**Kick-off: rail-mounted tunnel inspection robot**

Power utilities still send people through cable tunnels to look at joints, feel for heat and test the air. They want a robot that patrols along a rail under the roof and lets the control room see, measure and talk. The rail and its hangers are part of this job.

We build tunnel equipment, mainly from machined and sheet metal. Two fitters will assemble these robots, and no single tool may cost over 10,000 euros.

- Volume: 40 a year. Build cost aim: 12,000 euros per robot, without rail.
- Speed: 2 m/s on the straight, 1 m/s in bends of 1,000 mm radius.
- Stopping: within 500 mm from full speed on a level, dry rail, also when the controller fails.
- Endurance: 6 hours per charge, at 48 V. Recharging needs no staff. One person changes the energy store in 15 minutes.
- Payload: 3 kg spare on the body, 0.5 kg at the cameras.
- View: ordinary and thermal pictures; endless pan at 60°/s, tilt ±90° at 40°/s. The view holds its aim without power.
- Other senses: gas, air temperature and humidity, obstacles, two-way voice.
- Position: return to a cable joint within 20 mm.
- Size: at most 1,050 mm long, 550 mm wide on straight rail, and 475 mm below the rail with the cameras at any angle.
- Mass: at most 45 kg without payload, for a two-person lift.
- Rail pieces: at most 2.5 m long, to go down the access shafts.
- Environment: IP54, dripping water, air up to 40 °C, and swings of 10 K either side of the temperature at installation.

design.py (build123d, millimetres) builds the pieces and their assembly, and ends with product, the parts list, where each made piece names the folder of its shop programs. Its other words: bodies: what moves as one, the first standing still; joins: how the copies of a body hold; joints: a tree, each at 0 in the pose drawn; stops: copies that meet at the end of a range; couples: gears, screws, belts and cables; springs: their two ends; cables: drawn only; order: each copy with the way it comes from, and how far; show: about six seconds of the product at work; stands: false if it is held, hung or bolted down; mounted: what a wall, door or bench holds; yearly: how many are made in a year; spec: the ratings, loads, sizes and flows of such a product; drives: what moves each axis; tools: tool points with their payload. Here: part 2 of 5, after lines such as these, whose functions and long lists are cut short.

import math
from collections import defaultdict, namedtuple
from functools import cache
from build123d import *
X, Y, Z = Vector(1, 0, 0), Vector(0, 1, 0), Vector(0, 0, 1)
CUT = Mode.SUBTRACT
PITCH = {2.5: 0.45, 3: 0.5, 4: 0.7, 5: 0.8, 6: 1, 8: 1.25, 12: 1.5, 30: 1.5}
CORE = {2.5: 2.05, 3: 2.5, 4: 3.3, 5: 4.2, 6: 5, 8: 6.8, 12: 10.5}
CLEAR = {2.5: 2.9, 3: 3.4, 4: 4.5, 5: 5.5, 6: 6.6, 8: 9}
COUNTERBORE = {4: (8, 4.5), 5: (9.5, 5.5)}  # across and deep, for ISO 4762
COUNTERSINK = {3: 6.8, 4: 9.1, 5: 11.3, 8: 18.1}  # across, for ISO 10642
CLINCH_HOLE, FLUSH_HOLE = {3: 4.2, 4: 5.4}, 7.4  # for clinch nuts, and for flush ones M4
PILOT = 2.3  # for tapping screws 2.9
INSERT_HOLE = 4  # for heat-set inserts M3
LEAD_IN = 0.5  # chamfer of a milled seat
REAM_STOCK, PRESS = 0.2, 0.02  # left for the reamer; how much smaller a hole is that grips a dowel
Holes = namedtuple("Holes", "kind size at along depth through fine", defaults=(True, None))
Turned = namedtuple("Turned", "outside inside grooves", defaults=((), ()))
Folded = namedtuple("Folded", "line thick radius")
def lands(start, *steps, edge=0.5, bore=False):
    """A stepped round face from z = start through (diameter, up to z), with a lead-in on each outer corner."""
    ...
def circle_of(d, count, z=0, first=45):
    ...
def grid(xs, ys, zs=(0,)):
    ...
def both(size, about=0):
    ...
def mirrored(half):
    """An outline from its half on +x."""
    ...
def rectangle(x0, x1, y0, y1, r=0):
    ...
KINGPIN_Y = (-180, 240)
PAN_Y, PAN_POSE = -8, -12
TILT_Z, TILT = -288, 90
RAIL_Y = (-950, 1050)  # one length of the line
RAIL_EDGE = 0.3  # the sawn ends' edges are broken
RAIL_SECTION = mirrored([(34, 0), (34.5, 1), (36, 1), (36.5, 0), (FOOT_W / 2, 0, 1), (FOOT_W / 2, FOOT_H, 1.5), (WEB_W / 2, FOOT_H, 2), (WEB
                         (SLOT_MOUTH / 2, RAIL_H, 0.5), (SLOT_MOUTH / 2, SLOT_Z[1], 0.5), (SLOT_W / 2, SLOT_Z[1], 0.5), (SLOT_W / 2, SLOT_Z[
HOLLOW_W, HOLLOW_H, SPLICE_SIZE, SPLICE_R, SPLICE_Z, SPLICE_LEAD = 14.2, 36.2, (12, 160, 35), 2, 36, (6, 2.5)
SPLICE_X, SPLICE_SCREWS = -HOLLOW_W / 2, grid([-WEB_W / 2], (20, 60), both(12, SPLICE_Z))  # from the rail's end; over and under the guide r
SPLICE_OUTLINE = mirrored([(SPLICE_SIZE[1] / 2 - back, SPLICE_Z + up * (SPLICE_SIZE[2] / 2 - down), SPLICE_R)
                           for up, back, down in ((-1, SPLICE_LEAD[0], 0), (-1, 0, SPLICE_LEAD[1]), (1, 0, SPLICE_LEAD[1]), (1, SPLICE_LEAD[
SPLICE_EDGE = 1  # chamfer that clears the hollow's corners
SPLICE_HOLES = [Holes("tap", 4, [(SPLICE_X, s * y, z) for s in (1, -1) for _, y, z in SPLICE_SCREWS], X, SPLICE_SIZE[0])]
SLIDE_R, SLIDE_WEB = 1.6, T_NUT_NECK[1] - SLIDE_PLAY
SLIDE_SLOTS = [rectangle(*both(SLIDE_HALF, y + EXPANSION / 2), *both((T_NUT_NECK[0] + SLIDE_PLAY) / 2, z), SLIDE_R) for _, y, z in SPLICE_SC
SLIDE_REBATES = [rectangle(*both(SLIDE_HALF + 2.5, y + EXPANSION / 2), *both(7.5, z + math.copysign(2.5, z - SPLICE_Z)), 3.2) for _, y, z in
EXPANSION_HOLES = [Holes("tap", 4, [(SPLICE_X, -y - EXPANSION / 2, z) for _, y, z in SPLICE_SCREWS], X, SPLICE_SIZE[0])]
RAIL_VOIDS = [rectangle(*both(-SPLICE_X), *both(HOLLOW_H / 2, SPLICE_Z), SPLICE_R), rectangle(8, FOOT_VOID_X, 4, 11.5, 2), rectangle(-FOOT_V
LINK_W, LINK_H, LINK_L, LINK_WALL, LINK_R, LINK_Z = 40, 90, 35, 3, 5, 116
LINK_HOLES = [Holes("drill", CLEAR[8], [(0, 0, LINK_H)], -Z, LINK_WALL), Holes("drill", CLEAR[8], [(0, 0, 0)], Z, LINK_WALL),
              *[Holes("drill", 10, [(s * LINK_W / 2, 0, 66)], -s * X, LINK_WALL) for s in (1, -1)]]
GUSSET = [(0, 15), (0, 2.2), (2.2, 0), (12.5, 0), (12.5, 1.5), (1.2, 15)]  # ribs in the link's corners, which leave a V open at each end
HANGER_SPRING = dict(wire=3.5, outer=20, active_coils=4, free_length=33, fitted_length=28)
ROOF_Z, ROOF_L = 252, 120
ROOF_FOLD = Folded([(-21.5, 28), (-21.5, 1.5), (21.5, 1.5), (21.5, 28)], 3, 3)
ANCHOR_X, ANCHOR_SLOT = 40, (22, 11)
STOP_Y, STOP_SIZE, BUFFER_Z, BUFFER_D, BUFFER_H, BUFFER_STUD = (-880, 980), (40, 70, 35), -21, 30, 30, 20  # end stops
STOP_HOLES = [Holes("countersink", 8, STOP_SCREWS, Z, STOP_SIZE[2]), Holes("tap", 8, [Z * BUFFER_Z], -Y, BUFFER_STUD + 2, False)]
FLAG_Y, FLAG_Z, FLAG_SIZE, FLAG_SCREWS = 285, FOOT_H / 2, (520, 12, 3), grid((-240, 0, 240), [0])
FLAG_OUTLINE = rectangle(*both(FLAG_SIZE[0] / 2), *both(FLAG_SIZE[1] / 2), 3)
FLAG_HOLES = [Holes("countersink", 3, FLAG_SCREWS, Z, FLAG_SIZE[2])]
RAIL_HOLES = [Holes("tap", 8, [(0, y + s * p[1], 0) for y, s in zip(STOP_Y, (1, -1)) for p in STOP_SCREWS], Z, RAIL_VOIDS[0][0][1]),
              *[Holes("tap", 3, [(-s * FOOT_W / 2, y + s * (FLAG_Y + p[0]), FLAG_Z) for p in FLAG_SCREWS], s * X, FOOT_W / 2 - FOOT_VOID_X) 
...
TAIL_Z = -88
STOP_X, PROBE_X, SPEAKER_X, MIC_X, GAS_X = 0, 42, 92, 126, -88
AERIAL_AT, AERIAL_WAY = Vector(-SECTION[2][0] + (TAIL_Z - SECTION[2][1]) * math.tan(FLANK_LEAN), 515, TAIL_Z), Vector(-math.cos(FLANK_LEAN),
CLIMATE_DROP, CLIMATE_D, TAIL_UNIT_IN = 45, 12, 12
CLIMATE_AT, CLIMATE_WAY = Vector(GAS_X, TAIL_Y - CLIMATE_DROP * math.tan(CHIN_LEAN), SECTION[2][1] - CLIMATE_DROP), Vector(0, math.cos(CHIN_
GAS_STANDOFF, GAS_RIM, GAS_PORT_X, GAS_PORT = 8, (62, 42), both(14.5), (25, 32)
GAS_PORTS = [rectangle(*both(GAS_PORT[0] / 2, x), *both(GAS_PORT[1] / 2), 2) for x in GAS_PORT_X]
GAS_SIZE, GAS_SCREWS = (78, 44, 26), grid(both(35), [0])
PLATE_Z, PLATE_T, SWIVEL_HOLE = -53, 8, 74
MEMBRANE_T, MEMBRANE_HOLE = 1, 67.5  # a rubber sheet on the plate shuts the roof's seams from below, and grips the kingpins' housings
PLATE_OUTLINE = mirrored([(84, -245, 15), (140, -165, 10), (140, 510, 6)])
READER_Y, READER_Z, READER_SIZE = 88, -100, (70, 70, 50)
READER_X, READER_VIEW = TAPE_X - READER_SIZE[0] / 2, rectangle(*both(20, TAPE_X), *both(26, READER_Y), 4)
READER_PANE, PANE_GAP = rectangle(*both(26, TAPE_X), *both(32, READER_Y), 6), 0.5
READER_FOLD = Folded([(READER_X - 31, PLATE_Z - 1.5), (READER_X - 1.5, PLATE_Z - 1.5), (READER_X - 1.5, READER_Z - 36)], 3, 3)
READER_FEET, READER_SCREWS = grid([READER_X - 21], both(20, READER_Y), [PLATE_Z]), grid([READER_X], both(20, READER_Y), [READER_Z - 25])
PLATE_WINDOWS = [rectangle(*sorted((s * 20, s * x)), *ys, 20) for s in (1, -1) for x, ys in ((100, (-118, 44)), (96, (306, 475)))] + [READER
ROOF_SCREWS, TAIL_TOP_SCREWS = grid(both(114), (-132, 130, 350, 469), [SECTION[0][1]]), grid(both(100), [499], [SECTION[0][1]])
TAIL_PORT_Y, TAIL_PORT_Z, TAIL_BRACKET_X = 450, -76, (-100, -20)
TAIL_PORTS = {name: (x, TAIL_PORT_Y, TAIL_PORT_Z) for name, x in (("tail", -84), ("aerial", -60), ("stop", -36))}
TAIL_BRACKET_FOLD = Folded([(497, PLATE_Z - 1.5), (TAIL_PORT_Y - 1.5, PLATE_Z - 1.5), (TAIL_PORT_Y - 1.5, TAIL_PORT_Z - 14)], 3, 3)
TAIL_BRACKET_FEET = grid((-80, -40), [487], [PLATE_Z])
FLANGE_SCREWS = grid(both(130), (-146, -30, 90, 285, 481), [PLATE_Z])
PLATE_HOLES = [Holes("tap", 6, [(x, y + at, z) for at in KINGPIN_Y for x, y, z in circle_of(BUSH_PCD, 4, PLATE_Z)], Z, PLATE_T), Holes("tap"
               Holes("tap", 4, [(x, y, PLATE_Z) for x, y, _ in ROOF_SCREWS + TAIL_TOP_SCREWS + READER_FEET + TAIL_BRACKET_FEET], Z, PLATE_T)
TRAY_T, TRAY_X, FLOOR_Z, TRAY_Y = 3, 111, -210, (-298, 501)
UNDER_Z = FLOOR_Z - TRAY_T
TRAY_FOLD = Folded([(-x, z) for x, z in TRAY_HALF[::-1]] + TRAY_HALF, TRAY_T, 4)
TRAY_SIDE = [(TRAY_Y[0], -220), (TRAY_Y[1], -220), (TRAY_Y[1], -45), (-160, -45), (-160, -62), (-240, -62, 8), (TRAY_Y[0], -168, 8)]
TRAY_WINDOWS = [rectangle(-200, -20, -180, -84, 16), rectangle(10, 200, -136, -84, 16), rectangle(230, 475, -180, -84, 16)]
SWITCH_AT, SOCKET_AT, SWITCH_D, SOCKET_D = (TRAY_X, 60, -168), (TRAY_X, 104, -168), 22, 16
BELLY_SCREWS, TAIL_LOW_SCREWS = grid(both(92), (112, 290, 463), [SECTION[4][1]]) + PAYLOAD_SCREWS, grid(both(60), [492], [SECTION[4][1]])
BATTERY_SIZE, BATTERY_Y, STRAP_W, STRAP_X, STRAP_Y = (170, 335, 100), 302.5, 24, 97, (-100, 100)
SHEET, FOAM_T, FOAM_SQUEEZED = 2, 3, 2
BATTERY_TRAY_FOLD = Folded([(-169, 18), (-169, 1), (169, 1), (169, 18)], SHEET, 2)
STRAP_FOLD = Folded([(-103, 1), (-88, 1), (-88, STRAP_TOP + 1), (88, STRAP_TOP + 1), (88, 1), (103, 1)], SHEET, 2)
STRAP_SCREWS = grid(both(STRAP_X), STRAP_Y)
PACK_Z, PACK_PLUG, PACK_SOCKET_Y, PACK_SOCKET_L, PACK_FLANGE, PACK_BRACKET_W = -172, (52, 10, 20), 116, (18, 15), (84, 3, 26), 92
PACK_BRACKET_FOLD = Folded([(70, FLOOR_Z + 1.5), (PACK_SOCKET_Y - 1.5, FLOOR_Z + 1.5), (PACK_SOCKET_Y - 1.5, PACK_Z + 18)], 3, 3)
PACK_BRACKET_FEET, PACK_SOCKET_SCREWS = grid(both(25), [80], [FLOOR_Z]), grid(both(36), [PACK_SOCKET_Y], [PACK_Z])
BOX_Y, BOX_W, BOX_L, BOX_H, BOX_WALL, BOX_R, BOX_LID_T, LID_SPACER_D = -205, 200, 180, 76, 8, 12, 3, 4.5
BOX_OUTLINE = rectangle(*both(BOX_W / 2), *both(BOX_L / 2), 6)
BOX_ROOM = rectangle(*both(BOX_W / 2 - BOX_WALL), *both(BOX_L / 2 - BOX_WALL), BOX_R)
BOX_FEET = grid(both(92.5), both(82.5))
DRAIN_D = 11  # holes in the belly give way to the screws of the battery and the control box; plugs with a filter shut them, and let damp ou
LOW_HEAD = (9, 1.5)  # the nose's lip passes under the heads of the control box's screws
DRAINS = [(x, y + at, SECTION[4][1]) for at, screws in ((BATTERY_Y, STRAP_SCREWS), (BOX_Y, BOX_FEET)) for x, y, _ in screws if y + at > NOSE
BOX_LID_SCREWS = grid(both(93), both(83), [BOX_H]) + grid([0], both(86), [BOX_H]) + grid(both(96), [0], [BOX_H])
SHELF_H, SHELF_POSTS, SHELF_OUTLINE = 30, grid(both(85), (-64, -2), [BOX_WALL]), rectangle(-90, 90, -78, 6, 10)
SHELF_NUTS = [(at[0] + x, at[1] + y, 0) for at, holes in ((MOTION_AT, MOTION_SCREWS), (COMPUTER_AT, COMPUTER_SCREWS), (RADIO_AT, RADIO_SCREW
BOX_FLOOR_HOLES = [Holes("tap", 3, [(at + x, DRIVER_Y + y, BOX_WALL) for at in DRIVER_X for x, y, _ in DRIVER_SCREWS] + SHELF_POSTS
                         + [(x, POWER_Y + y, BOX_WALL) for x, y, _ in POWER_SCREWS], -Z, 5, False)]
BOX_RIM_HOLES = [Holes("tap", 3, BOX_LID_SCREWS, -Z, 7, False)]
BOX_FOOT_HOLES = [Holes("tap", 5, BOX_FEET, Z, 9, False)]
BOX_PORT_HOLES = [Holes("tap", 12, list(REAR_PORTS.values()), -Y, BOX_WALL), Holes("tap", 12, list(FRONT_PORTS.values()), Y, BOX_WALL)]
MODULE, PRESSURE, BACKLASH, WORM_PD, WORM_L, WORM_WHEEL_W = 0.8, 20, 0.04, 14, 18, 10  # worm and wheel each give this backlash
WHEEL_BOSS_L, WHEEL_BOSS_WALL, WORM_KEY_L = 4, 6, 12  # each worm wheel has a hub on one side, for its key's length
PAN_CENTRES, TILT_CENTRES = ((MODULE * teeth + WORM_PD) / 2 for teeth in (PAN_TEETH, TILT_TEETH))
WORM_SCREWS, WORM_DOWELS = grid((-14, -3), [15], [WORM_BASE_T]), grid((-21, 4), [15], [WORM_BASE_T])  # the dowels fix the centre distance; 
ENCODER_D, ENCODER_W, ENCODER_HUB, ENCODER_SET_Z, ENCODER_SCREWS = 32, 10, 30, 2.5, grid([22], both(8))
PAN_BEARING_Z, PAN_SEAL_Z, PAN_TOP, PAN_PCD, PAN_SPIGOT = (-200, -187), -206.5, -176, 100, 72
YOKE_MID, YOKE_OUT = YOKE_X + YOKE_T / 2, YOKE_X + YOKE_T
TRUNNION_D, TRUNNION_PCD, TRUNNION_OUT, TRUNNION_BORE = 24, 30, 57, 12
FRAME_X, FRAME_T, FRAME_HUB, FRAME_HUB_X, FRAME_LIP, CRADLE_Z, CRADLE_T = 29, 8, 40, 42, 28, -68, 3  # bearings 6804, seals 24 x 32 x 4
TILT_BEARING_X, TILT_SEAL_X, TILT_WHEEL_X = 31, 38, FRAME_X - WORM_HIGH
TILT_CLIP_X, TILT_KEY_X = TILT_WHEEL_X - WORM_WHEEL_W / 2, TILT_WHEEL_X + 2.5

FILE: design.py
DRIVE_OUTLINE, IDLE_OUTLINE = ([(-44, CRADLE_Z, 2), (front, CRADLE_Z, 2), (front, 8, 8), (22, 30, 10), (-30, 30, 12), (-30, -14, 5.5), (-44, -18, 4)] for front in (47, 32))
CRADLE_SCREWS_Y, BACK_SCREW_AT = (-28, 14), (FRAME_X + FRAME_T / 2 + 1, -30, -3)
HEAD_BOARD, HEAD_BOARD_AT, HEAD_BOARD_SCREWS = (46, 44), (-20, -43), grid(both(19), both(18))
HEAD_PLUGS = {"line": (5, 17.5), "encoder": (-10, 17.5), "motor": (18.5, 2), "zoom": (8, -17.5), "thermal": (-6.4, -17.5), "lamps": (-19, 0)}
FRAME_EDGE_HOLES = [Holes("tap", 3, grid([FRAME_X + FRAME_T / 2], CRADLE_SCREWS_Y, [CRADLE_Z]), Z, 7, False), Holes("tap", 3, [BACK_SCREW_AT], Y, 7, False)]
# A pin across the drive trunnion meets one of two pins in the drive plate at each end of the tilt, before the head meets the collar.
TILT_PIN_X, TILT_PIN_L, TILT_STOP_R, TILT_OVERRUN = 24.5, 24, 23.5, 0.3
TILT_STOP_ANGLE = math.radians(TILT + TILT_OVERRUN) + math.asin(STOP_PIN_D / TILT_STOP_R)
TILT_STOPS = grid([FRAME_X], [-TILT_STOP_R * math.cos(TILT_STOP_ANGLE)], both(TILT_STOP_R * math.sin(TILT_STOP_ANGLE)))
TILT_PIN_HOLES = [Holes("ream", STOP_PIN_D - PRESS, [(-10, 0, TILT_PIN_X)], X, 8, False)]
DRIVE_PLATE_HOLES = [Holes("tap", 4, [(FRAME_X, TILT_CENTRES + y, x) for x, y, _ in WORM_SCREWS], X, FRAME_T),
                     Holes("ream", 3 - PRESS, [(FRAME_X, TILT_CENTRES + y, x) for x, y, _ in WORM_DOWELS], X, FRAME_T), Holes("ream", STOP_PIN_D - PRESS, TILT_STOPS, X, FRAME_T)]
# The head's lead winds twice round the tilt axis between the trunnion and a clip, and takes the tilt by bending.
LEAD_D, LOOP_R, LOOP_X, LEAD_CLIP_AT, LEAD_CLIP_REACH, LEAD_POST_H = 4, 21.5, (-4.5, -13), (-23, 20), 8, 15
IDLE_PLATE_HOLES = [Holes("tap", 3, [(FRAME_X, HEAD_BOARD_AT[0] + y, HEAD_BOARD_AT[1] + z) for y, z, _ in HEAD_BOARD_SCREWS] + [(FRAME_X, -r, z) for r, z, _ in ENCODER_SCREWS]
                          + [(FRAME_X, *LEAD_CLIP_AT)], X, FRAME_T)]
IDLE_END, IDLE_FLOAT = 17, 0.3  # the drive side's bearing alone locates the head
DRIVE_TRUNNION = Turned(lands(-1.5, (20, TILT_SEAL_X), (TRUNNION_D - 0.02, YOKE_OUT), (36, TRUNNION_OUT)), grooves=[(19, 20, TILT_CLIP_X - 1.3, TILT_CLIP_X)])
IDLE_TRUNNION = Turned(lands(IDLE_END, (20, TILT_SEAL_X + IDLE_FLOAT), (TRUNNION_D - 0.02, YOKE_OUT), (36, TRUNNION_OUT)), lands(IDLE_END, (TRUNNION_BORE, TRUNNION_OUT), edge=1, bore=True))
HUB_GASKET_D, HUB_HOLE = 45, 43.4  # the castings squeeze the foam by a third
TRUNNION_HOLES = [Holes("drill", CLEAR[3], circle_of(TRUNNION_PCD, 4, TRUNNION_OUT), -Z, 4)]
TILT_SLEEVE_L = TILT_BEARING_X - TILT_WHEEL_X - WORM_WHEEL_W / 2 - WHEEL_BOSS_L
TILT_SLEEVE = Turned(lands(0, (23.6, TILT_SLEEVE_L), edge=0.3), lands(0, (20.1, TILT_SLEEVE_L), edge=0.3, bore=True))
TILT_SLEEVE_HOLES = [Holes("drill", STOP_PIN_D + 0.5, [(-12, 0, TILT_PIN_X - TILT_BEARING_X + TILT_SLEEVE_L)], X, 3)]
CRADLE_FOLD = Folded([(-38, CRADLE_Z - 1.5), (33.5, CRADLE_Z - 1.5), (33.5, -94)], CRADLE_T, 3)
CRADLE_X, CRADLE_TAB_X, CRADLE_TAB_SCREWS = 60, 46, grid(both(53), [32], [-86])
ZOOM_X, ZOOM_SIZE, ZOOM_SCREWS_Y, ZOOM_GLASS = 20, (44, 66, 40), (-24, -6), 36
THERMAL_X, THERMAL_SIZE, THERMAL_SCREWS_Y, THERMAL_GLASS = -23, (30, 34, 30), (7, 21), 26
CAMERA_TOP, LENS_Y, GLASS_T = CRADLE_Z - CRADLE_T, 48, 2
CRADLE_HOLES = [Holes("countersink", 3, grid(both(FRAME_X + FRAME_T / 2), CRADLE_SCREWS_Y, [CAMERA_TOP]), Z, CRADLE_T)]
HEAD_HALF, HEAD_NARROW, HEAD_WALL, HEAD_BACK_WALL, HEAD_GAP, WAIST_R, WAIST_Z = 54, 41, 3, 6, 0.4, 39, -20.5
HEAD_BACK = [(65, 70), (65, -104, 12), (40, -119, 40), (0, -121, 200)]
HEAD_SEAM = [(77, 70), (77, -95, 12), (46, -125, 40), (0, -130, 200)]
HEAD_FRONT = [(70, 70), (70, -93, 12), (44, -121, 40), (0, -126, 200)]
HEAD_CROWN = [(HEAD_HALF, -140), (HEAD_HALF, 24, 62), (38, 52, 40), (0, 65, 58)]  # seen from the side
RIB_PITCH, RIB_GROOVES, RIB_DEEP = 14.6, 9, 3
GROOVE_OUTLINE = [(5.6, -112, 2), (5.2, -96), (1.5, -48), (1, -10), (1, 60)]
BACK_LAMP_AT, BACK_LAMP_D, BACK_LAMP_BOSS = grid(both(2 * RIB_PITCH), [-HEAD_HALF], [-76]), 23, 33
SPOT_LAMP_AT = (0, HEAD_HALF, -12)  # lights what the cameras look at
HEAD_LUGS = [(70, -65, 0), (42, -119, -52), (20, 54, 70)]  # x, z, and the angle at which the screw's recess opens
HEAD_SCREWS = [(s * x, -5, z) for s in (1, -1) for x, z, _ in HEAD_LUGS]
HEAD_BOSS, HEAD_SCALLOP = 10, 7
RIM_STOCK, BACK_PAD_D, SEAM_SHIM_D = 0.5, 7, 6  # the rims, and the pads that meet the frame, are milled in one set-up, and a shim round each screw sets the gasket's squeeze
# A payload's threads lie in the front half's flanks, square to their draft, and end blind in the lugs' bosses
HEAD_DRAFT, HEAD_LOAD_Y = (HEAD_SEAM[0][0] - HEAD_FRONT[0][0]) / (HEAD_HALF + 1 - HEAD_GAP), (16, 36)
HEAD_FRONT_HOLES = [Holes("tap", 3, [(x, HEAD_GAP, z) for x, _, z in HEAD_SCREWS], Y, 7, False), Holes("tap", 3, [(x, y + CRADLE_T, z) for x, y, z in CRADLE_TAB_SCREWS], Y, 7, False),
                    *[Holes("tap", 3, [(s * (HEAD_SEAM[0][0] - (y - HEAD_GAP) * HEAD_DRAFT), y, HEAD_LUGS[0][1]) for y in HEAD_LOAD_Y], Vector(-s, -HEAD_DRAFT, 0).normalized(), 5, False)
                      for s in (1, -1)]]
HEAD_BACK_HOLES = [Holes("drill", CLEAR[3], [(x, -HEAD_GAP, z) for x, _, z in HEAD_SCREWS], -Y, 5), Holes("drill", CLEAR[3], [(s * BACK_SCREW_AT[0], *BACK_SCREW_AT[1:]) for s in (1, -1)], -Y, 4)]
WINDOWS = [(ZOOM_X, CAMERA_TOP - ZOOM_SIZE[2] / 2, ZOOM_GLASS), (THERMAL_X, CAMERA_TOP - THERMAL_SIZE[2] / 2, THERMAL_GLASS)]


# ---------------------------------------------------------------- bought parts
STANDARD = {"Cap screw": "ISO4762", "Button screw": "ISO7380", "Countersunk screw": "ISO10642", "Set screw": "ISO4026", "Hex bolt": "ISO4017", "Tapping screw": "TAPPING",
            "Threaded rod": "ROD", "Dowel pin": "ISO2338", "Nut": "ISO4032", "Nyloc nut": "ISO7040", "Washer": "ISO7089", "Clinch nut": "CLINCH",
            "Insert": "INSERT"}
CAP_HEAD = {2.5: 4.5, 3: 5.5, 4: 7, 5: 8.5, 6: 10, 8: 13}
BUTTON_HEAD = {3: (5.7, 1.65), 4: (7.6, 2.2), 5: (9.5, 2.75), 6: (10.5, 3.3), 2.9: (5.5, 2.4)}
SUNK_HEAD = {3: 6.7, 4: 8.96, 8: 17.92}
NUT = {5: (8, 4.7), 8: (13, 6.8)}  # across flats and high
BEARINGS = {"Axle": (15, 20.4, 32, 9), "Swivel": (30, 37.5, 47, 9), "Pan": (35, 39.5, 47, 7), "Tilt": (20, 23.8, 32, 7), "Worm": (5, 9.3, 16, 5),
            "Roller": (ROLLER_BORE, 16.5, ROLLER_D, ROLLER_W)}  # bore, inner ring, outside, width
SEALS = {"Axle": (20, 28), "Swivel": (35, 42), "Pan": (38, 48), "Tilt": (TRUNNION_D, 32)}
SEAL_W, LOCKNUT_H, EAR_T, STUD_L, READ_HEAD_T, SLIP_FLANGE_T = 4, 9, 2, 4, 9, 2.5
WHEEL_WASHER_T = 3
CLINCH_NUT = {3: (6.3, 1.5), 4: (7.9, 2)}  # across and high

# ---------------------------------------------------------------- features
def facing(at, way, across=None):
    return Plane(origin=Vector(at), x_dir=across, z_dir=way).location if across else Plane(origin=Vector(at), z_dir=way).location


def outline(corners):
    """A sketch from corners (x, y) or (x, y, radius)."""
    area = sum(a[0] * b[1] - b[0] * a[1] for a, b in zip(corners, [*corners[1:], corners[0]]))
    corners, edges = list(corners)[::1 if area > 0 else -1], []
    arcs = []
    for k, corner in enumerate(corners):
        before, at, after = (Vector(*corners[n % len(corners)][:2]) for n in (k - 1, k, k + 1))
        u, v, r = (before - at).normalized(), (after - at).normalized(), (*corner, 0)[2]
        half = math.radians(u.get_angle(v)) / 2
        arcs.append([at + u * r / math.tan(half), at + (u + v).normalized() * r * (1 / math.sin(half) - 1), at + v * r / math.tan(half)] if r else [at])
    for arc, following in zip(arcs, [*arcs[1:], arcs[0]]):
        edges += [Edge.make_three_point_arc(*arc)] if len(arc) > 1 else []
        edges += [Edge.make_line(arc[-1], following[0])] if (arc[-1] - following[0]).length > 1e-6 else []
    return Sketch([Face(Wire(edges))])


def inset(corners, by):
    """An outline moved inward; its radii follow."""
    turn = math.copysign(1, sum(a[0] * b[1] - b[0] * a[1] for a, b in zip(corners, [*corners[1:], corners[0]])))
    moved = []
    for k, corner in enumerate(corners):
        before, at, after = (Vector(*corners[n % len(corners)][:2]) for n in (k - 1, k, k + 1))
        u, v, r = Z.cross(at - before).normalized() * turn, Z.cross(after - at).normalized() * turn, (*corner, 0)[2]
        at += (u + v) * by / (1 + u.dot(v))
        moved.append((at.X, at.Y, max(r - by * math.copysign(1, u.cross(v).Z * turn), 0.5) if r else 0))
    return moved


def prism(plane, corners, start, end, mode=Mode.ADD):
    """An outline on a plane, extruded from start to end along its normal."""
    return extrude(plane.offset(start) * outline(corners), end - start, plane.z_dir, mode=mode)


def block(xs, ys, zs, mode=Mode.ADD, r=0):
    return prism(Plane.XY, rectangle(*sorted(xs), *sorted(ys), r), *sorted(zs), mode)


def rod(spots, way, d, length, mode=Mode.ADD):
    with Locations(*[facing(at, way) for at in spots]):
        return Cylinder(d / 2, length, align=(Align.CENTER, Align.CENTER, Align.MIN), mode=mode)


def seat(at, way, d, depth, through=False):
    """A bore with a lead-in at each mouth."""
    rod([at], way, d, depth, CUT)
    for mouth, into in [(Vector(at), way), (Vector(at) + way * depth, -way)][:1 + through]:
        with Locations(facing(mouth, into)):
            Cone(d / 2 + LEAD_IN, d / 2, LEAD_IN, align=(Align.CENTER, Align.CENTER, Align.MIN), mode=CUT)


def spin(points, mode=Mode.ADD):
    """Points (diameter, z) revolved about z."""
    return revolve(Plane.XZ * outline([(d / 2, z) for d, z in points]), Axis.Z, mode=mode)


def turn(piece):
    spin([*piece.outside, *(piece.inside[::-1] or [(0, piece.outside[-1][1]), (0, piece.outside[0][1])])])
    for d, lip, start, end in piece.grooves:
        spin([(d, start), (lip, start), (lip, end), (d, end)], CUT)


def drill_depth(holes):
    """How deep the drill's full diameter goes."""
    return holes.depth + (0 if holes.through else 3 * PITCH[holes.size] if holes.kind == "tap" else 0.6 if holes.kind == "ream" else 0)


def drill_size(holes):
    if holes.kind == "tap":
        return holes.size - holes.fine if holes.fine else CORE[holes.size]
    return holes.size if holes.kind == "drill" else round(holes.size - REAM_STOCK, 1) if holes.kind == "ream" else CLEAR[holes.size]


def drill(*sets):
    for holes in (holes for group in sets for holes in group):
        with Locations(*[facing(at, -holes.along) for at in holes.at]):
            if holes.kind == "counterbore":
                CounterBoreHole(CLEAR[holes.size] / 2, COUNTERBORE[holes.size][0] / 2, COUNTERBORE[holes.size][1], holes.depth)
            elif holes.kind == "countersink":
                CounterSinkHole(CLEAR[holes.size] / 2, COUNTERSINK[holes.size] / 2, holes.depth, 90)
            else:
                Cylinder(holes.size / 2, holes.depth, align=(Align.CENTER, Align.CENTER, Align.MAX), mode=CUT)
                if not holes.through:
                    Cylinder(drill_size(holes) / 2, drill_depth(holes), align=(Align.CENTER, Align.CENTER, Align.MAX), mode=CUT)


def fold(sheet, plane, start, end):
    """A folded sheet's section on a plane, extruded along the bends."""
    line, sides = [Vector(*p) for p in sheet.line], ([], [])
    for k, at in enumerate(line):
        ways = [Z.cross(b - a).normalized() for a, b in zip(line, line[1:])][max(k - 1, 0):k + 1]
        for side, sign in zip(sides, (1, -1)):
            corner = at + sum(ways[1:], ways[0]) * sign * sheet.thick / 2
            side.append((corner.X, corner.Y, 0 if len(ways) == 1 else sheet.radius + sheet.thick * (sign * ways[0].cross(ways[1]).Z < 0)))
    return prism(plane, sides[0] + sides[1][::-1], start, end)


def keyseat_outline(d, z, length):
    half = (KEYS[d].wide - PRESS) / 2
    return rectangle(*both(length / 2, z), *both(half), half)


def keyseat(d, z, length):
    """A DIN 6885 seat on the +x side of a shaft along z."""
    prism(Plane(Z * 0, Z, X), keyseat_outline(d, z, length), d / 2 - KEYS[d].seat, d, CUT)


def keyway(d, zs):
    block((0, d / 2 + KEYS[d].way), both(KEYS[d].wide / 2), zs, CUT)


def inward(rings, wall, caps=(1, -1)):
    """Rings of a faceted skin, from the top down and anticlockwise, a wall further in. caps: how the first and last ring sink."""
    moved = []
    for i, ring in enumerate(rings):
        moved.append([])
        for j, at in enumerate(map(Vector, ring)):
            along = [Vector(b) - Vector(a) for a, b in zip(ring, ring[1:])][max(j - 1, 0):j + 1]
            down = [Vector(b[j]) - Vector(a[j]) for a, b in zip(rings, rings[1:])][max(i - 1, 0):i + 1]
            normals, cap = [a.cross(b).normalized() for a in along for b in down], {0: caps[0], len(rings) - 1: caps[1]}.get(i)
            shift = Z * -wall * (cap or 0)
            for n in normals * 40:
                free = n if cap is None else Vector(n.X, n.Y, 0)
                shift += free * max(wall - shift.dot(n), 0) / free.dot(n) / 4
            moved[-1].append(tuple(at + shift))
    return moved


def facets(rings):
    return Solid.make_loft([Wire.make_polygon(ring) for ring in rings], ruled=True)


def crease(part, corners):
    """The edges of a faceted skin that run from corner to corner."""
    middles = [(Vector(a) + Vector(b)) / 2 for a, b in zip(corners, corners[1:])]
    return part.edges().filter_by(lambda edge: any((edge @ 0.5 - at).length < 0.01 for at in middles))


# ---------------------------------------------------------------- rail and hangers
def make_rail():
    with BuildPart() as rail:
        prism(Plane.XZ, RAIL_SECTION, -RAIL_Y[1], -RAIL_Y[0])
        for void in RAIL_VOIDS:
            prism(Plane.XZ, void, -RAIL_Y[1], -RAIL_Y[0], CUT)
        chamfer(rail.faces().filter_by(Plane.XZ).edges(), RAIL_EDGE)
        drill(RAIL_HOLES)
    return rail.part


def make_hanger_link():
    section = rectangle(*both(LINK_W / 2), 0, LINK_H, LINK_R)
    with BuildPart() as link:
        prism(Plane.XZ, section, *both(LINK_L / 2))
        prism(Plane.XZ, inset(section, LINK_WALL), *both(LINK_L / 2), CUT)
        drill(LINK_HOLES)
    return link.part


def make_link_gusset():
    with BuildPart() as gusset:
        prism(Plane.XY, GUSSET, *both(LINK_WALL / 2))
    return gusset.part


def coil(spring):
    with BuildPart() as tube:
        Cylinder(spring["outer"] / 2, spring["fitted_length"], align=(Align.CENTER, Align.CENTER, Align.MIN))
        Hole(spring["outer"] / 2 - spring["wire"])
    return tube.part


def make_hanger_spring():
    return coil(HANGER_SPRING)


def make_roof_bracket():
    with BuildPart() as bracket:
        fold(ROOF_FOLD, Plane.YZ, *both(ROOF_L / 2))
        with BuildSketch():
            Circle(CLEAR[8] / 2)
            with Locations(*grid(both(ANCHOR_X), [0])):
                SlotOverall(*ANCHOR_SLOT)
        extrude(amount=ROOF_FOLD.thick, mode=CUT)
    return bracket.part


def make_end_stop():
    """A solid block, which keeps the robot on the rail even if no brake works."""
    with BuildPart() as stop:
        block(both(STOP_SIZE[0] / 2), (-STOP_SIZE[1], 0), (-STOP_SIZE[2], 0))
        drill(STOP_HOLES)
    return stop.part


def make_limit_flag():
    with BuildPart() as flag:
        prism(Plane.XY, FLAG_OUTLINE, 0, FLAG_SIZE[2])
        drill(FLAG_HOLES)
    return flag.part


def splice_blank():
    with BuildPart() as bar:
        prism(Plane.YZ, SPLICE_OUTLINE, SPLICE_X, SPLICE_X + SPLICE_SIZE[0])
        chamfer([edge for face in bar.faces().filter_by(Plane.YZ) for edge in face.edges()], SPLICE_EDGE)
    return bar.part


def make_splice_bar():
    with BuildPart() as bar:
        add(splice_blank())
        drill(SPLICE_HOLES)
    return bar.part


def make_expansion_bar():
    """Screwed fast to one length; its slotted half slides in the other."""
    with BuildPart() as bar:
        add(splice_blank())
        for slot, rebate in zip(SLIDE_SLOTS, SLIDE_REBATES):
            prism(Plane.YZ, slot, SPLICE_X, SPLICE_X + SLIDE_WEB, CUT)
            prism(Plane.YZ, rebate, SPLICE_X + SLIDE_WEB, SPLICE_X + SPLICE_SIZE[0], CUT)
        drill(EXPANSION_HOLES)
    return bar.part


def make_dock_plate():
    with BuildPart() as plate:
        prism(Plane.XY, DOCK_OUTLINE, 0, DOCK_T)
        rod(DOCK_POSTS, Z, CLEAR[8], DOCK_T, CUT)
        rod(DOCK_SCREWS, Z, CLEAR[4], DOCK_T, CUT)
    return plate.part

# ---------------------------------------------------------------- bogie
def make_cross_member():
    with BuildPart() as member:
        block(both(CROSS_W / 2), both(BOGIE_L / 2), CROSS_Z)
        fillet(member.edges().filter_by(Axis.X).group_by(Axis.Z)[0], CROSS_EDGE)
        for window in CROSS_WINDOWS:
            prism(Plane.XY, window, *CROSS_Z, CUT)
        prism(Plane.XY, HEEL_POCKET, HEEL_Z - HEEL_GAP, CROSS_Z[1], CUT)
        rod([Z * CROSS_Z[0]], Z, KINGPIN_BORE, 14, CUT)
        seat(Z * CROSS_Z[0], Z, KINGPIN_PILOT, 3)
        rod([(0, ARM_SPRING_Y, ARM_SPRING_Z[0])], Z, SPRING_SEAT, 14, CUT)
        drill(CROSS_TOP_HOLES, CROSS_LOW_HOLES, CROSS_PIN_HOLES)
    return member.part


def make_side_plate():
    with BuildPart() as plate:
        prism(Plane.YZ, SIDE_OUTLINE, SIDE_X, SIDE_OUT)
        seat((SIDE_X, 0, AXLE_Z), X, HOUSING_SPIGOT, SIDE_T, True)
        drill(SIDE_HOLES, SIDE_EDGE_HOLES, LIMIT_HOLES)
    return plate.part


def make_axle_housing():
    with BuildPart() as housing:
        turn(AXLE_HOUSING)
        drill(AXLE_HOUSING_HOLES)
    return housing.part


def make_stub_axle():
    with BuildPart() as axle:
        turn(STUB_AXLE)
        keyseat(WHEEL_SEAT, WHEEL_KEY_Z, WHEEL_KEY_L)
        drill(STUB_AXLE_HOLES)
    return axle.part


def make_wheel_hub():
    with BuildPart() as hub:
        turn(WHEEL_HUB)
        keyway(WHEEL_SEAT, (WHEEL_RECESS_Z, HUB_END))
        drill(PEG_HOLES)
    return hub.part


def make_seal_sleeve():
    return plain(SEAL_SLEEVE)


def make_wheel_tyre():
    with BuildPart() as tyre:
        spin(lands(WHEEL_Z[0] + 0.5, (WHEEL_D + 2 * TYRE_FLAT, WHEEL_Z[1] - 0.5), edge=TYRE_EDGE) + [(HUB_D, WHEEL_Z[1] - 0.5), (HUB_D, WHEEL_Z[0] + 0.5)])
        for d, lip, start, end in WHEEL_HUB.grooves:
            spin([(d, start), (lip, start), (lip, end), (d, end)])
        for peg in PEG_HOLES:
            rod(peg.at, peg.along, PEG_D, PEG_DEEP)
    return tyre.part


def make_roller_bracket():
    with BuildPart() as bracket:
        prism(Plane.XY, BRACKET_OUTLINE, 0, BRACKET_T)
        drill(BRACKET_HOLES)
    return bracket.part


def make_eccentric_pin():
    with BuildPart() as pin:
        turn(ECCENTRIC_PIN)
        with BuildSketch():
            RegularPolygon(PIN_AF / 2, 6, major_radius=False)
        extrude(amount=PIN_SHOULDER + ROLLER_W, mode=Mode.INTERSECT)
        drill(PIN_HOLES)
    return pin.part


def make_hook():
    """Overlaps the rail's foot, and catches the bogie if an axle breaks."""
    with BuildPart() as hook:
        fold(HOOK_FOLD, Plane.XZ, *both(HOOK_W / 2))
        rod(HOOK_SCREWS, X, CLEAR[4], HOOK_FOLD.thick, CUT)
    return hook.part


def make_roller_arm():
    with BuildPart() as arm:
        prism(Plane.YZ, ARM_OUTLINE, *both(ARM_W / 2))
        prism(Plane.XY, ARM_FORK, CROSS_Z[0], 0, CUT)
        rod([(0, ARM_SPRING_Y, ARM_SPRING_Z[1])], -Z, SPRING_SEAT, 3, CUT)
        drill(ARM_HOLES)
    return arm.part


def make_arm_spring():
    return coil(ARM_SPRING)


def make_receiver_bracket():
    with BuildPart() as bracket:
        fold(RECEIVER_FOLD, Plane.XZ, *both(RECEIVER_W / 2, -RECEIVER_AT[1]))
        rod(RECEIVER_FEET, X, CLEAR[4], RECEIVER_FOLD.thick, CUT)
        rod(RECEIVER_SCREWS, -Z, CLEAR[4], RECEIVER_FOLD.thick, CUT)
    return bracket.part


def make_kingpin():
    with BuildPart() as kingpin:
        turn(KINGPIN)
        drill(KINGPIN_HOLES)
    return kingpin.part


def make_kingpin_housing():
    with BuildPart() as housing:
        turn(KINGPIN_HOUSING)
        with BuildSketch(Plane.XY.offset(SWIVEL_TOP)):
            SlotArc(Edge.make_circle(STOP_PIN_R, start_angle=-STOP_GROOVE_ARC, end_angle=STOP_GROOVE_ARC), STOP_GROOVE_W)
        extrude(amount=-STOP_GROOVE_DEEP, mode=CUT)
        drill(KINGPIN_HOUSING_HOLES)
    return housing.part


def plain(piece):
    with BuildPart() as part:
        turn(piece)
    return part.part


def make_kingpin_washer():
    return plain(KINGPIN_WASHER)


@cache
def make_pod_tub_right():
    """The lower half of a pod, with the fairing under it; open toward the rail."""
    hollow = [[(ring[0][0] - 3, *ring[0][1:]), *ring[1:-1], (ring[-1][0] - 3, *ring[-1][1:])] for ring in inward(TUB_RINGS, POD_WALL, (0, -1))]
    with BuildPart() as room:
        add(facets(hollow))
        for _, y, _ in POD_SCREWS:
            block((POD_IN, POD_IN + 3), both(10, y), (-40, POD_SEAM), CUT)
            prism(Plane.XZ, [(POD_IN, -40), (104, -40), (104, -14), (POD_IN + 3, POD_SEAM), (POD_IN, POD_SEAM)], *both(1.25, -y), CUT)
        for (x, y, z), way in LID_SCREWS:
            block((x - 12, x + 30), (y - 12 * way.Y, y + 30 * way.Y), (z - 12, z), CUT)
    with BuildPart() as tub:
        add(facets(TUB_RINGS))
        fillet(crease(tub, TUB_RINGS[1][:4]), POD_BLEND)
        add(room.part, mode=CUT)
        split(bisect_by=Plane.YZ.offset(POD_IN))
        for x, y, z in POD_SCREWS:
            block((x, POD_IN + 3), both(10, y), (-10, z + 7))
        rod(POD_SCREWS, X, CLEAR[4], 8, CUT)
        for at, way in LID_SCREWS:
            back = Vector(at) - way * (LID_SEAT_T + SEAM_GAP)
            rod([back], way, LID_CUP + 2 * SEAM_GAP, 50, CUT)
            rod([back], -way, 11, 7.5)
            rod([back], -way, INSERT_HOLE, 8, CUT)
    return tub.part


@cache
def make_pod_lid_right():
    with BuildPart() as room:
        add(facets(inward(LID_RINGS, POD_WALL, (1, 0))))
        block((20, POD_IN + 4), (-260, -207), (POD_SEAM, POD_SEAM + POD_WALL), CUT)
        block((237, 250), both(18), (POD_SEAM, POD_SEAM + 4), CUT)
        for at, way in LID_SCREWS:
            rod([Vector(at) - way * LID_SEAT_T], way, LID_CUP, 50, CUT)
    with BuildPart() as cups:
        for at, way in LID_SCREWS:
            rod([Vector(at) - way * LID_SEAT_T], way, LID_CUP, 50)
        add(facets(TUB_RINGS), mode=Mode.INTERSECT)
    with BuildPart() as lid:
        add(facets(LID_RINGS))
        fillet(crease(lid, LID_RINGS[0][3:]), POD_BLEND)
        add(room.part, mode=CUT)
        block((20, LID_TIP + 4), (-198, 114), (POD_SEAM, LID_RINGS[0][0][2] - POD_WALL - 0.5), CUT)
        block((237, 239.4), both(18), (POD_SEAM - 5, POD_SEAM + 1))
        add(cups.part)
        for at, way in LID_SCREWS:
            rod([at], way, LID_RECESS, 50, CUT)
            rod([at], -way, CLEAR[3], LID_SEAT_T, CUT)
    return lid.part


def other_hand(shape):
    with BuildPart() as part:
        add(shape)
        mirror(about=Plane.YZ, mode=Mode.REPLACE)
    return part.part


def make_pod_tub_left():
    return other_hand(make_pod_tub_right())


def make_pod_lid_left():
    return other_hand(make_pod_lid_right())


# ---------------------------------------------------------------- body
def make_coupling_plate():
    with BuildPart() as plate:
        prism(Plane.XY, PLATE_OUTLINE, PLATE_Z, PLATE_Z + PLATE_T)
        for window in PLATE_WINDOWS:
            prism(Plane.XY, window, PLATE_Z, PLATE_Z + PLATE_T, CUT)
        rod(grid([0], KINGPIN_Y, [PLATE_Z]), Z, SWIVEL_HOLE, PLATE_T, CUT)
        drill(PLATE_HOLES)
    return plate.part


def make_roof_membrane():
    with BuildPart() as membrane:
        prism(Plane.XY, PLATE_OUTLINE, 0, MEMBRANE_T)
        prism(Plane.XY, READER_VIEW, 0, MEMBRANE_T, CUT)
        rod(grid([0], KINGPIN_Y), Z, MEMBRANE_HOLE, MEMBRANE_T, CUT)
        rod([(x, y, 0) for x, y, _ in ROOF_SCREWS + TAIL_TOP_SCREWS], Z, 4, MEMBRANE_T, CUT)
    return membrane.part


def make_reader_pane():
    with BuildPart() as pane:
        prism(Plane.XY, READER_PANE, 0, WALL)
    return pane.part


def make_reader_bracket():
    with BuildPart() as bracket:
        fold(READER_FOLD, Plane.XZ, *both(30, -READER_Y))
        rod(READER_FEET, -Z, CLEAR[4], READER_FOLD.thick, CUT)
        rod(READER_SCREWS, -X, CLEAR[4], READER_FOLD.thick, CUT)
    return bracket.part


def on_floor(spots, y=0):
    return [(p[0], p[1] + y, UNDER_Z) for p in spots]


def make_chassis_tray():
    with BuildPart() as tray:
        fold(TRAY_FOLD, Plane.XZ, -TRAY_Y[1], -TRAY_Y[0])
        prism(Plane.YZ, TRAY_SIDE, -150, 150, Mode.INTERSECT)
        for window in TRAY_WINDOWS:
            prism(Plane.YZ, window, -150, 150, CUT)
        rod([(-TRAY_X, y, z) for _, y, z in NOSE_SCREWS], X, CLINCH_HOLE[4], 2 * TRAY_X, CUT)
        rod([SWITCH_AT], -X, SWITCH_D + 0.3, TRAY_T, CUT)
        rod([SOCKET_AT], -X, SOCKET_D + 0.3, TRAY_T, CUT)
        rod(FLANGE_SCREWS, -Z, CLEAR[5], TRAY_T, CUT)
        rod(on_floor([(0, PAN_Y)]), Z, PAN_SPIGOT + 0.4, TRAY_T, CUT)
        rod(on_floor(circle_of(PAN_PCD, 4), PAN_Y), Z, CLEAR[6], TRAY_T, CUT)
        rod(on_floor(BOX_FEET, BOX_Y), Z, CLEAR[5], TRAY_T, CUT)
        rod(on_floor(STRAP_SCREWS, BATTERY_Y) + on_floor(PACK_BRACKET_FEET), Z, CLEAR[4], TRAY_T, CUT)
        rod(on_floor(COLLAR_SCREWS), Z, CLINCH_HOLE[4], TRAY_T, CUT)
        rod(on_floor(BELLY_SCREWS + TAIL_LOW_SCREWS), Z, FLUSH_HOLE, TRAY_T, CUT)
    return tray.part


def shell_section(upper, wall=0):
    """The body's section above or below the belt, a wall further in."""
    whole = inset(mirrored([(x, z, SHELL_R * (k != 2)) for k, (x, z) in enumerate(SECTION)]), wall)
    return whole, (SECTION[2][1] + SEAM_GAP / 2, 0) if upper else (-300, SECTION[2][1] - SEAM_GAP / 2)


def shell(upper):
    ends = (-TAIL_START, -NOSE_END - SEAM_GAP)
    prism(Plane.XZ, shell_section(upper)[0], *ends)
    prism(Plane.XZ, shell_section(upper, WALL)[0], *ends, CUT)
    block(both(200), both(500), shell_section(upper)[1], Mode.INTERSECT)


def upper_shell(keep):
    """One half."""
    with BuildPart() as upper:
        shell(True)
        block((-keep * 200, keep * SEAM_GAP / 2), both(500), (-300, 0), CUT)
        rod(grid([0], KINGPIN_Y, [SECTION[0][1]]), -Z, SWIVEL_HOLE, WALL, CUT)
        rod(ROOF_SCREWS, -Z, 5, WALL, CUT)
        prism(Plane.XY, inset(READER_PANE, -PANE_GAP), SECTION[0][1] - WALL, SECTION[0][1], CUT)
    return upper.part


def make_upper_shell_right():
    return upper_shell(1)


def make_upper_shell_left():
    return upper_shell(-1)


def make_lower_shell():
    with BuildPart() as lower:
        shell(False)
        rod([(0, PAN_Y, SECTION[4][1])], Z, NECK_HOLE, WALL, CUT)
        rod([(x, y, SECTION[4][1]) for x, y, _ in BELLY_SCREWS + COLLAR_SCREWS], Z, 5, WALL, CUT)
        rod(DRAINS, Z, DRAIN_D, WALL, CUT)
        prism(HATCH_PLANE, inset(HATCH_OUTLINE, -HATCH_GAP), -WALL - 0.5, 1, CUT)
    return lower.part


def make_hatch():
    with BuildPart() as hatch:
        prism(Plane.XY, HATCH_OUTLINE, 0, WALL)
        rod(HATCH_SCREWS, Z, CLEAR[3], WALL, CUT)
    return hatch.part


def make_hatch_frame():
    with BuildPart() as frame:
        prism(Plane.XY, HATCH_FRAME[0], 0, HATCH_FRAME_T)
        prism(Plane.XY, HATCH_FRAME[1], 0, HATCH_FRAME_T, CUT)
        rod(HATCH_SCREWS, Z, INSERT_HOLE, HATCH_FRAME_T, CUT)
    return frame.part


def make_hatch_gasket():
    with BuildPart() as gasket:
        prism(Plane.XY, inset(HATCH_FRAME[1], -HATCH_GASKET_PRESS), 0, FOAM_T)
        prism(Plane.XY, inset(HATCH_FRAME[1], HATCH_GASKET_W - HATCH_GASKET_PRESS), 0, FOAM_T, CUT)
    return gasket.part


def make_neck_gasket():
    with BuildPart() as gasket:
        add(make_ring(*NECK_GASKET_D, NECK_GASKET_T))
        rod([(x, y - PAN_Y, 0) for x, y, _ in COLLAR_SCREWS], Z, SHELL_SPACER_D + 0.4, NECK_GASKET_T, CUT)
    return gasket.part


def make_collar():
    top = SECTION[4][1]
    screws = [(x, y - PAN_Y, z) for x, y, z in COLLAR_SCREWS]
    with BuildPart() as collar:
        spin([(NECK_HOLE, top), (COLLAR_D[0], top), (COLLAR_D[1], COLLAR_Z), (NECK_HOLE, COLLAR_Z)])
        fillet(collar.edges().group_by(Axis.Z)[0], 1.5)
        rod(screws, -Z, 8.5, 6, CUT)
        rod(screws, Z, CLEAR[4], 8, CUT)
    return collar.part


@cache
def nose_skin(depth):
    """The nose as a solid, a depth under its surface; below the surface it runs on past the open end."""
    rings = [[(-x, y, z) for x, y, z in ring[:0:-1]] + ring for ring in NOSE_RINGS]
    rings = [ring[len(ring) // 2:] for ring in (inward(rings, depth) if depth else rings)]
    run, wires = [0], []
    for a, b in zip(NOSE_RINGS[2], NOSE_RINGS[2][1:]):
        run.append(run[-1] + math.dist(a, b))
    for ring in rings:
        right = [Vector(0, *ring[0][1:]), *map(Vector, ring[1:-1]), Vector(ring[-1][0], NOSE_END + depth, ring[-1][2])]
        left = [Vector(-p.X, p.Y, p.Z) for p in right[::-1]]
        wires.append(Wire([Edge.make_spline(right, parameters=run), Edge.make_line(right[-1], left[0]), Edge.make_spline(left, parameters=[run[-1] - t for t in run[::-1]])]))
    return Solid.make_loft(wires, ruled=True)


def lamp_prism(by, mode):
    return prism(LAMP_PLANE, inset(LAMP_OUTLINE, by), 230, 420, mode)


def band(deep, ys):
    """The body's section between two depths, open under the coupling plate."""
    with BuildPart() as ring:
        for depth, how in zip(deep, (Mode.ADD, CUT)):
            prism(Plane.XZ, shell_section(True, depth)[0], *sorted(-y for y in ys), how)
        block(both(LIP_END_X), ys, (PLATE_Z - 10, 0), CUT)
    return ring.part


def lip(start, end):
    """Reaches under the shells, from a root in the cap's wall."""
    with BuildPart() as tongue:
        add(band(LIP_DEEP, (start, end)))
        add(band((WALL - 1, LIP_DEEP[1]), (start, start + (end - start) * 0.4)))
        for x in {at[0] for at in BOX_FEET} if start < BOX_Y + BOX_L else ():
            block(both(LOW_HEAD[0] / 2 + 1, x), (start, end), (UNDER_Z, UNDER_Z - LOW_HEAD[1] - 0.3), CUT)
    return tongue.part


@cache
def make_nose_cap():
    screws, keel = [((s * x, y, z), s * X) for s in (1, -1) for x, y, z in NOSE_SCREWS], SECTION[4][1]
    with BuildPart() as recesses:
        block(both(EYE_W / 2), (-450, EYE_Y), LINTEL_Z)
        prism(Plane.XZ, inset(rectangle(*both(BEACON_W / 2), *BEACON_Z, 1), -BEACON_RIM), -BEACON_Y, 450)
        add(nose_skin(LINTEL_DEEP), mode=CUT)
    with BuildPart() as room:
        add(nose_skin(WALL))
        block(both(EYE_W / 2 + 2.5), (-450, EYE_Y + 8), (EYE_Z[0] - 10, EYE_Z[1] + 10), CUT)
        block(both(BEACON_W / 2 + 11), (-450, BEACON_Y), (BEACON_Z[0] - 3, BEACON_Z[1] + 3), CUT)
        for (x, y, z), way in screws:
            rod([(way.X * (TRAY_X + 0.1), y, z)], way, 11, 60, CUT)
            rod([Vector(x, y, z) - way * 4], way, NOSE_RECESS + 5, 30, CUT)
        for s in (1, -1):
            block((s * 48, s * 94), (-450, LAMP_LUG_Y + LAMP_LUG_T), (-166, -162), CUT)
    with BuildPart() as headlamp:
        lamp_prism(0, Mode.ADD)
        block((0, EYE_W / 2 + 2.5), (-420, NOSE_END), (-160, EYE_Z[1]), CUT)
    with BuildPart() as nose:
        add(nose_skin(0))
        add(room.part, mode=CUT)
        add([headlamp.part, other_hand(headlamp.part)], mode=CUT)
        add(recesses.part, mode=CUT)
        prism(Plane.XZ, EYE_OUTLINE, -EYE_Y, 450, CUT)
        prism(Plane.XZ, rectangle(*both(EYE_W / 2 - 4), EYE_Z[0] + 3, LINTEL_Z[0], 2), 380, 450, CUT)
        prism(Plane.XY, inset(KEEL_OUTLINE, -WALL), keel + WALL - 1, keel + 2 * WALL)
        rod(KEEL_SCREWS, Z, 7, 12)
        prism(Plane.XY, inset(KEEL_OUTLINE, -SEAM_GAP), keel, keel + WALL, CUT)
        prism(Plane.XY, inset(KEEL_OUTLINE, KEEL_LEDGE), keel, keel + 2 * WALL, CUT)
        rod(KEEL_SCREWS, Z, PILOT, 12, CUT)
        prism(Plane.XZ, rectangle(*both(BEACON_W / 2), *BEACON_Z, 1), 380, 450, CUT)
        rod(RANGER_SCREWS + BEACON_SCREWS, -Y, PILOT, 8, CUT)
        for s in (1, -1):
            block((s * 48, s * 94), (LAMP_LUG_Y, LAMP_LUG_Y + LAMP_LUG_T), (-164, -149.5))
            rod([(s * x, y, z) for x, y, z in LAMP_LUG_SCREWS], Y, CLEAR[3], LAMP_LUG_T, CUT)
        for at, way in screws:
            rod([at], way, NOSE_RECESS, 30, CUT)
            rod([at], -way, CLEAR[4], 40, CUT)
        block(both(SWIVEL_HOLE / 2), (KINGPIN_Y[0] - SWIVEL_HOLE / 2, NOSE_END + SWIVEL_HOLE), (-50, -30), CUT, SWIVEL_HOLE / 2)
        add(lip(NOSE_END - LIP_L, NOSE_END + LIP_L))
    return nose.part


def make_keel_cover():
    with BuildPart() as cover:
        prism(Plane.XY, KEEL_OUTLINE, 0, WALL)
        rod([(x, y, 0) for x, y, _ in KEEL_SCREWS], Z, CLEAR[3], WALL, CUT)
    return cover.part


def lens_lugs(play):
    with BuildPart() as lugs:
        for s, z in LENS_LUGS:
            prism(LAMP_PLANE, rectangle(*both(LENS_LUG[0] / 2 + play, s), *both(LENS_LUG[1] / 2 + play, z)), 230, 420)
        add(nose_skin(REFLECTOR_DEEP[1] + 0.4 + play), mode=CUT)
    return lugs.part

@cache
def make_headlamp_lens_right():
    with BuildPart() as step:
        block((0, 200), (-450, -250), both(0.6, LENS_STEP_Z))
        add(nose_skin(0.6), mode=CUT)
    with BuildPart() as lens:
        lamp_prism(0.15, Mode.ADD)
        add(nose_skin(LENS_T), mode=CUT)
        add(lens_lugs(0))
        add(nose_skin(0), mode=Mode.INTERSECT)
        add(step.part, mode=CUT)
    return lens.part


def bowl(wall, mode):
    """The reflector's fluted bowl; its mouth leans outward."""
    rims = [Plane.XZ.offset(-y) * outline([(x + p[0], LAMP_Z + p[1]) for p in circle_of(d + 2 * wall, BOWL_FLUTES, first=0)])
            for x, y, d in ((LAMP_X, LAMP_Y, LAMP_D + 1.5), (LAMP_X + 3, -385, BOWL_D - 3), (LAMP_X + 3, -440, BOWL_D + 2))]
    return loft(rims, ruled=True, mode=mode)


@cache
def make_reflector_right():
    """The bowl and the dish, in a border of small prisms."""
    screws = [(LAMP_X + x, LAMP_Y, LAMP_Z + z) for x, z, _ in LAMP_BOARD_SCREWS]
    with BuildSketch() as middle:
        add(outline(inset(LAMP_OUTLINE, 19)))
        add(outline(PRISM_FIELD), mode=CUT)
    with BuildPart() as grooves:
        with BuildSketch(LAMP_PLANE.offset(230)):
            with Locations(*[(-180, z) for z in range(PRISM_Z[0], -68, PRISM_PITCH)]):
                Rectangle(220, PRISM_GROOVE)
            for s in range(-270, -115, PRISM_PITCH):
                add(outline(rectangle(*both(PRISM_GROOVE / 2, s), PRISM_Z[0], PRISM_Z[1 + (s > PRISM_FIELD[0][0])])))
            add(outline(inset(LAMP_OUTLINE, 3)), mode=Mode.INTERSECT)
            add([middle.sketch, outline(BOWL_LAND), outline(inset(LAMP_DISH, -LAMP_RIB))], mode=CUT)
            add(outline(LAMP_DISH))
        extrude(amount=190)
        add(nose_skin(REFLECTOR_DEEP[1]), mode=CUT)
    with BuildPart() as behind:
        add(nose_skin(REFLECTOR_DEEP[2]))
        bowl(2, CUT)
        rod(LAMP_LUG_SCREWS, -Y, 7.5, 40, CUT)
    with BuildPart() as reflector:
        lamp_prism(0.15, Mode.ADD)
        add(nose_skin(REFLECTOR_DEEP[0]), mode=Mode.INTERSECT)
        add(behind.part, mode=CUT)
        add(grooves.part, mode=CUT)
        add(lens_lugs(0.3), mode=CUT)
        rod([(LAMP_X, LAMP_Y, LAMP_Z)], -Y, LAMP_SEAT_D, 8)
        rod(screws, -Y, 8, 8)
        bowl(0, CUT)
        rod(screws, -Y, PILOT, 8, CUT)
        rod(LAMP_LUG_SCREWS, -Y, PILOT, 8, CUT)
    return reflector.part


def make_lamp_cap():
    """Shuts the back of the lamp's board, which lies on z = 0."""
    with BuildPart() as cap:
        rod([Z * 0], -Z, LAMP_SEAT_D, LAMP_CAP_H)
        chamfer(cap.edges().group_by(Axis.Z)[0], 1)
        rod([Z * 0], -Z, LAMP_SEAT_D - 3, LAMP_CAP_H - 2, CUT)
        rod(LAMP_BOARD_SCREWS, -Z, 9, LAMP_CAP_H)
        rod([(x, y, -LAMP_CAP_EAR) for x, y, _ in LAMP_BOARD_SCREWS], -Z, 6.4, LAMP_CAP_H, CUT)
        rod(LAMP_BOARD_SCREWS, -Z, CLEAR[3], LAMP_CAP_EAR, CUT)
        prism(Plane.XZ, rectangle(*both(LAMP_LEAD / 2 + 0.1), -LAMP_LEAD - 0.4, LAMP_LEAD, LAMP_LEAD / 2), 20, LAMP_BOARD_D / 2, CUT)
    return cap.part


def make_headlamp_lens_left():
    return other_hand(make_headlamp_lens_right())


def make_reflector_left():
    return other_hand(make_reflector_right())


def make_ranger_window():
    with BuildPart() as window:
        prism(Plane.XY, [(x, z - sum(EYE_Z) / 2, r) for x, z, r in inset(EYE_OUTLINE, SEAM_GAP)], 0, SHEET)
    return window.part


def make_tail_cap():
    inner_y = TAIL_Y - WALL
    grille = Plane((GAS_X, inner_y, TAIL_Z), X, -Y)
    hollow = [[(ring[0][0], TAIL_START - 5, ring[0][2]), *ring[1:-1], (ring[-1][0], TAIL_START - 5, ring[-1][2])] for ring in inward(TAIL_RINGS, WALL)]
    with BuildPart() as tail:
        add(facets(TAIL_RINGS))
        add(facets(hollow), mode=CUT)
        add(lip(TAIL_START + LIP_L, TAIL_START - LIP_L))
        rod([(x, y, z + 1) for x, y, z in TAIL_LOW_SCREWS], Z, 10, UNDER_Z - SECTION[4][1] - 1)
        rod([(GAS_X + x, inner_y + 1, TAIL_Z) for x, _, _ in GAS_SCREWS], -Y, 7, GAS_STANDOFF + 1)
        prism(grille, rectangle(*both(GAS_RIM[0] / 2 + 1), *both(GAS_RIM[1] / 2), 3), -1, GAS_STANDOFF - FOAM_SQUEEZED)
        for port in GAS_PORTS:
            prism(grille, port, 0, GAS_STANDOFF - FOAM_SQUEEZED, CUT)
        rod([(SPEAKER_X, inner_y + 1, TAIL_Z)], -Y, 55, 4)
        rod([(MIC_X, inner_y + 1, TAIL_Z)], -Y, 14, 5)
        rod([(SPEAKER_X, inner_y, TAIL_Z)], -Y, 50.4, 4, CUT)
        rod([(MIC_X, inner_y, TAIL_Z)], -Y, 10, 5, CUT)
        rod([(GAS_X + x, inner_y, TAIL_Z) for x, _, _ in GAS_SCREWS], -Y, PILOT, 9, CUT)
        for x, d in ((STOP_X, 22.3), (PROBE_X, 18.3), (MIC_X, 2.5)):
            rod([(x, TAIL_Y, TAIL_Z)], -Y, d, WALL, CUT)
            rod([(x, inner_y, TAIL_Z)], -Y, 1.6 * d, 1, CUT)
        for at, way, d in ((AERIAL_AT, AERIAL_WAY, 10.3), (CLIMATE_AT, CLIMATE_WAY, CLIMATE_D + 0.3)):
            rod([at + way], -way, d, WALL + 1, CUT)
            rod([at - way * WALL], -way, 1.8 * d, 1, CUT)
        for x, length in (*[(GAS_X + x, GAS_PORT[0] - 3) for x in GAS_PORT_X], (SPEAKER_X, 32)):
            for z in range(-12, 13, 6):
                prism(Plane.XZ, rectangle(*both(length / 2, x), *both(1.5, TAIL_Z + z), 1.5), -TAIL_Y, 1 - inner_y, CUT)
        rod(TAIL_TOP_SCREWS, -Z, CLEAR[4], WALL, CUT)
        rod(TAIL_LOW_SCREWS, Z, CLEAR[4], 8, CUT)
    return tail.part


def make_gas_gasket():
    with BuildPart() as gasket:
        prism(Plane.XY, rectangle(*both(GAS_RIM[0] / 2), *both(GAS_RIM[1] / 2), 3), 0, FOAM_T)
        for port in GAS_PORTS:
            prism(Plane.XY, port, 0, FOAM_T, CUT)
    return gasket.part


def make_tail_bracket():
    with BuildPart() as bracket:
        fold(TAIL_BRACKET_FOLD, Plane.YZ, *TAIL_BRACKET_X)
        rod(TAIL_BRACKET_FEET, -Z, CLEAR[4], TAIL_BRACKET_FOLD.thick, CUT)
        rod(TAIL_PORTS.values(), -Y, 12.3, TAIL_BRACKET_FOLD.thick, CUT)
    return bracket.part


def make_pack_bracket():
    thick = PACK_BRACKET_FOLD.thick
    with BuildPart() as bracket:
        fold(PACK_BRACKET_FOLD, Plane.YZ, *both(PACK_BRACKET_W / 2))
        prism(Plane.XZ, rectangle(*both(PACK_PLUG[0] / 2 + 0.5), *both(PACK_PLUG[2] / 2 + 0.5, PACK_Z), 3), -PACK_SOCKET_Y, thick - PACK_SOCKET_Y, CUT)
        rod(PACK_BRACKET_FEET, Z, CLINCH_HOLE[4], thick, CUT)
        rod(PACK_SOCKET_SCREWS, -Y, CLINCH_HOLE[4], thick, CUT)
    return bracket.part


def make_battery_tray():
    with BuildPart() as tray:
        fold(BATTERY_TRAY_FOLD, Plane.YZ, *both(103))
        for s in (1, -1):
            for ys in ((-172, -120), (-65, 65), (120, 172)):
                block((s * 85, s * 110), ys, (0, 20), CUT)
        rod(STRAP_SCREWS, Z, CLEAR[4], SHEET, CUT)
    return tray.part


def make_battery_strap():
    with BuildPart() as strap:
        fold(STRAP_FOLD, Plane.XZ, *both(STRAP_W / 2))
        rod(grid(both(STRAP_X), [0]), Z, CLINCH_HOLE[4], SHEET, CUT)
    return strap.part


def make_battery_pad():
    with BuildPart() as pad:
        block(both(BATTERY_SIZE[0] / 2 - 10), both(STRAP_W / 2 - 2), (0, FOAM_T), r=2)
    return pad.part


def make_control_box():
    with BuildPart() as box:
        prism(Plane.XY, BOX_OUTLINE, 0, BOX_H)
        prism(Plane.XY, BOX_ROOM, BOX_WALL, BOX_H, CUT)
        drill(BOX_FLOOR_HOLES, BOX_RIM_HOLES, BOX_FOOT_HOLES, BOX_PORT_HOLES)
    return box.part


def make_box_lid():
    with BuildPart() as lid:
        prism(Plane.XY, BOX_OUTLINE, 0, BOX_LID_T)
        rod([(x, y, 0) for x, y, _ in BOX_LID_SCREWS], Z, CLEAR[3], BOX_LID_T, CUT)
    return lid.part


def make_box_gasket():
    with BuildPart() as gasket:
        prism(Plane.XY, BOX_OUTLINE, 0, FOAM_T)
        prism(Plane.XY, BOX_ROOM, 0, FOAM_T, CUT)
        rod([(x, y, 0) for x, y, _ in BOX_LID_SCREWS], Z, LID_SPACER_D, FOAM_T, CUT)
    return gasket.part


def make_box_shelf():
    with BuildPart() as shelf:
        prism(Plane.XY, SHELF_OUTLINE, 0, SHEET)
        rod([(x, y, 0) for x, y, _ in SHELF_POSTS], Z, CLEAR[3], SHEET, CUT)
        rod(SHELF_NUTS, Z, CLINCH_HOLE[3], SHEET, CUT)
    return shelf.part
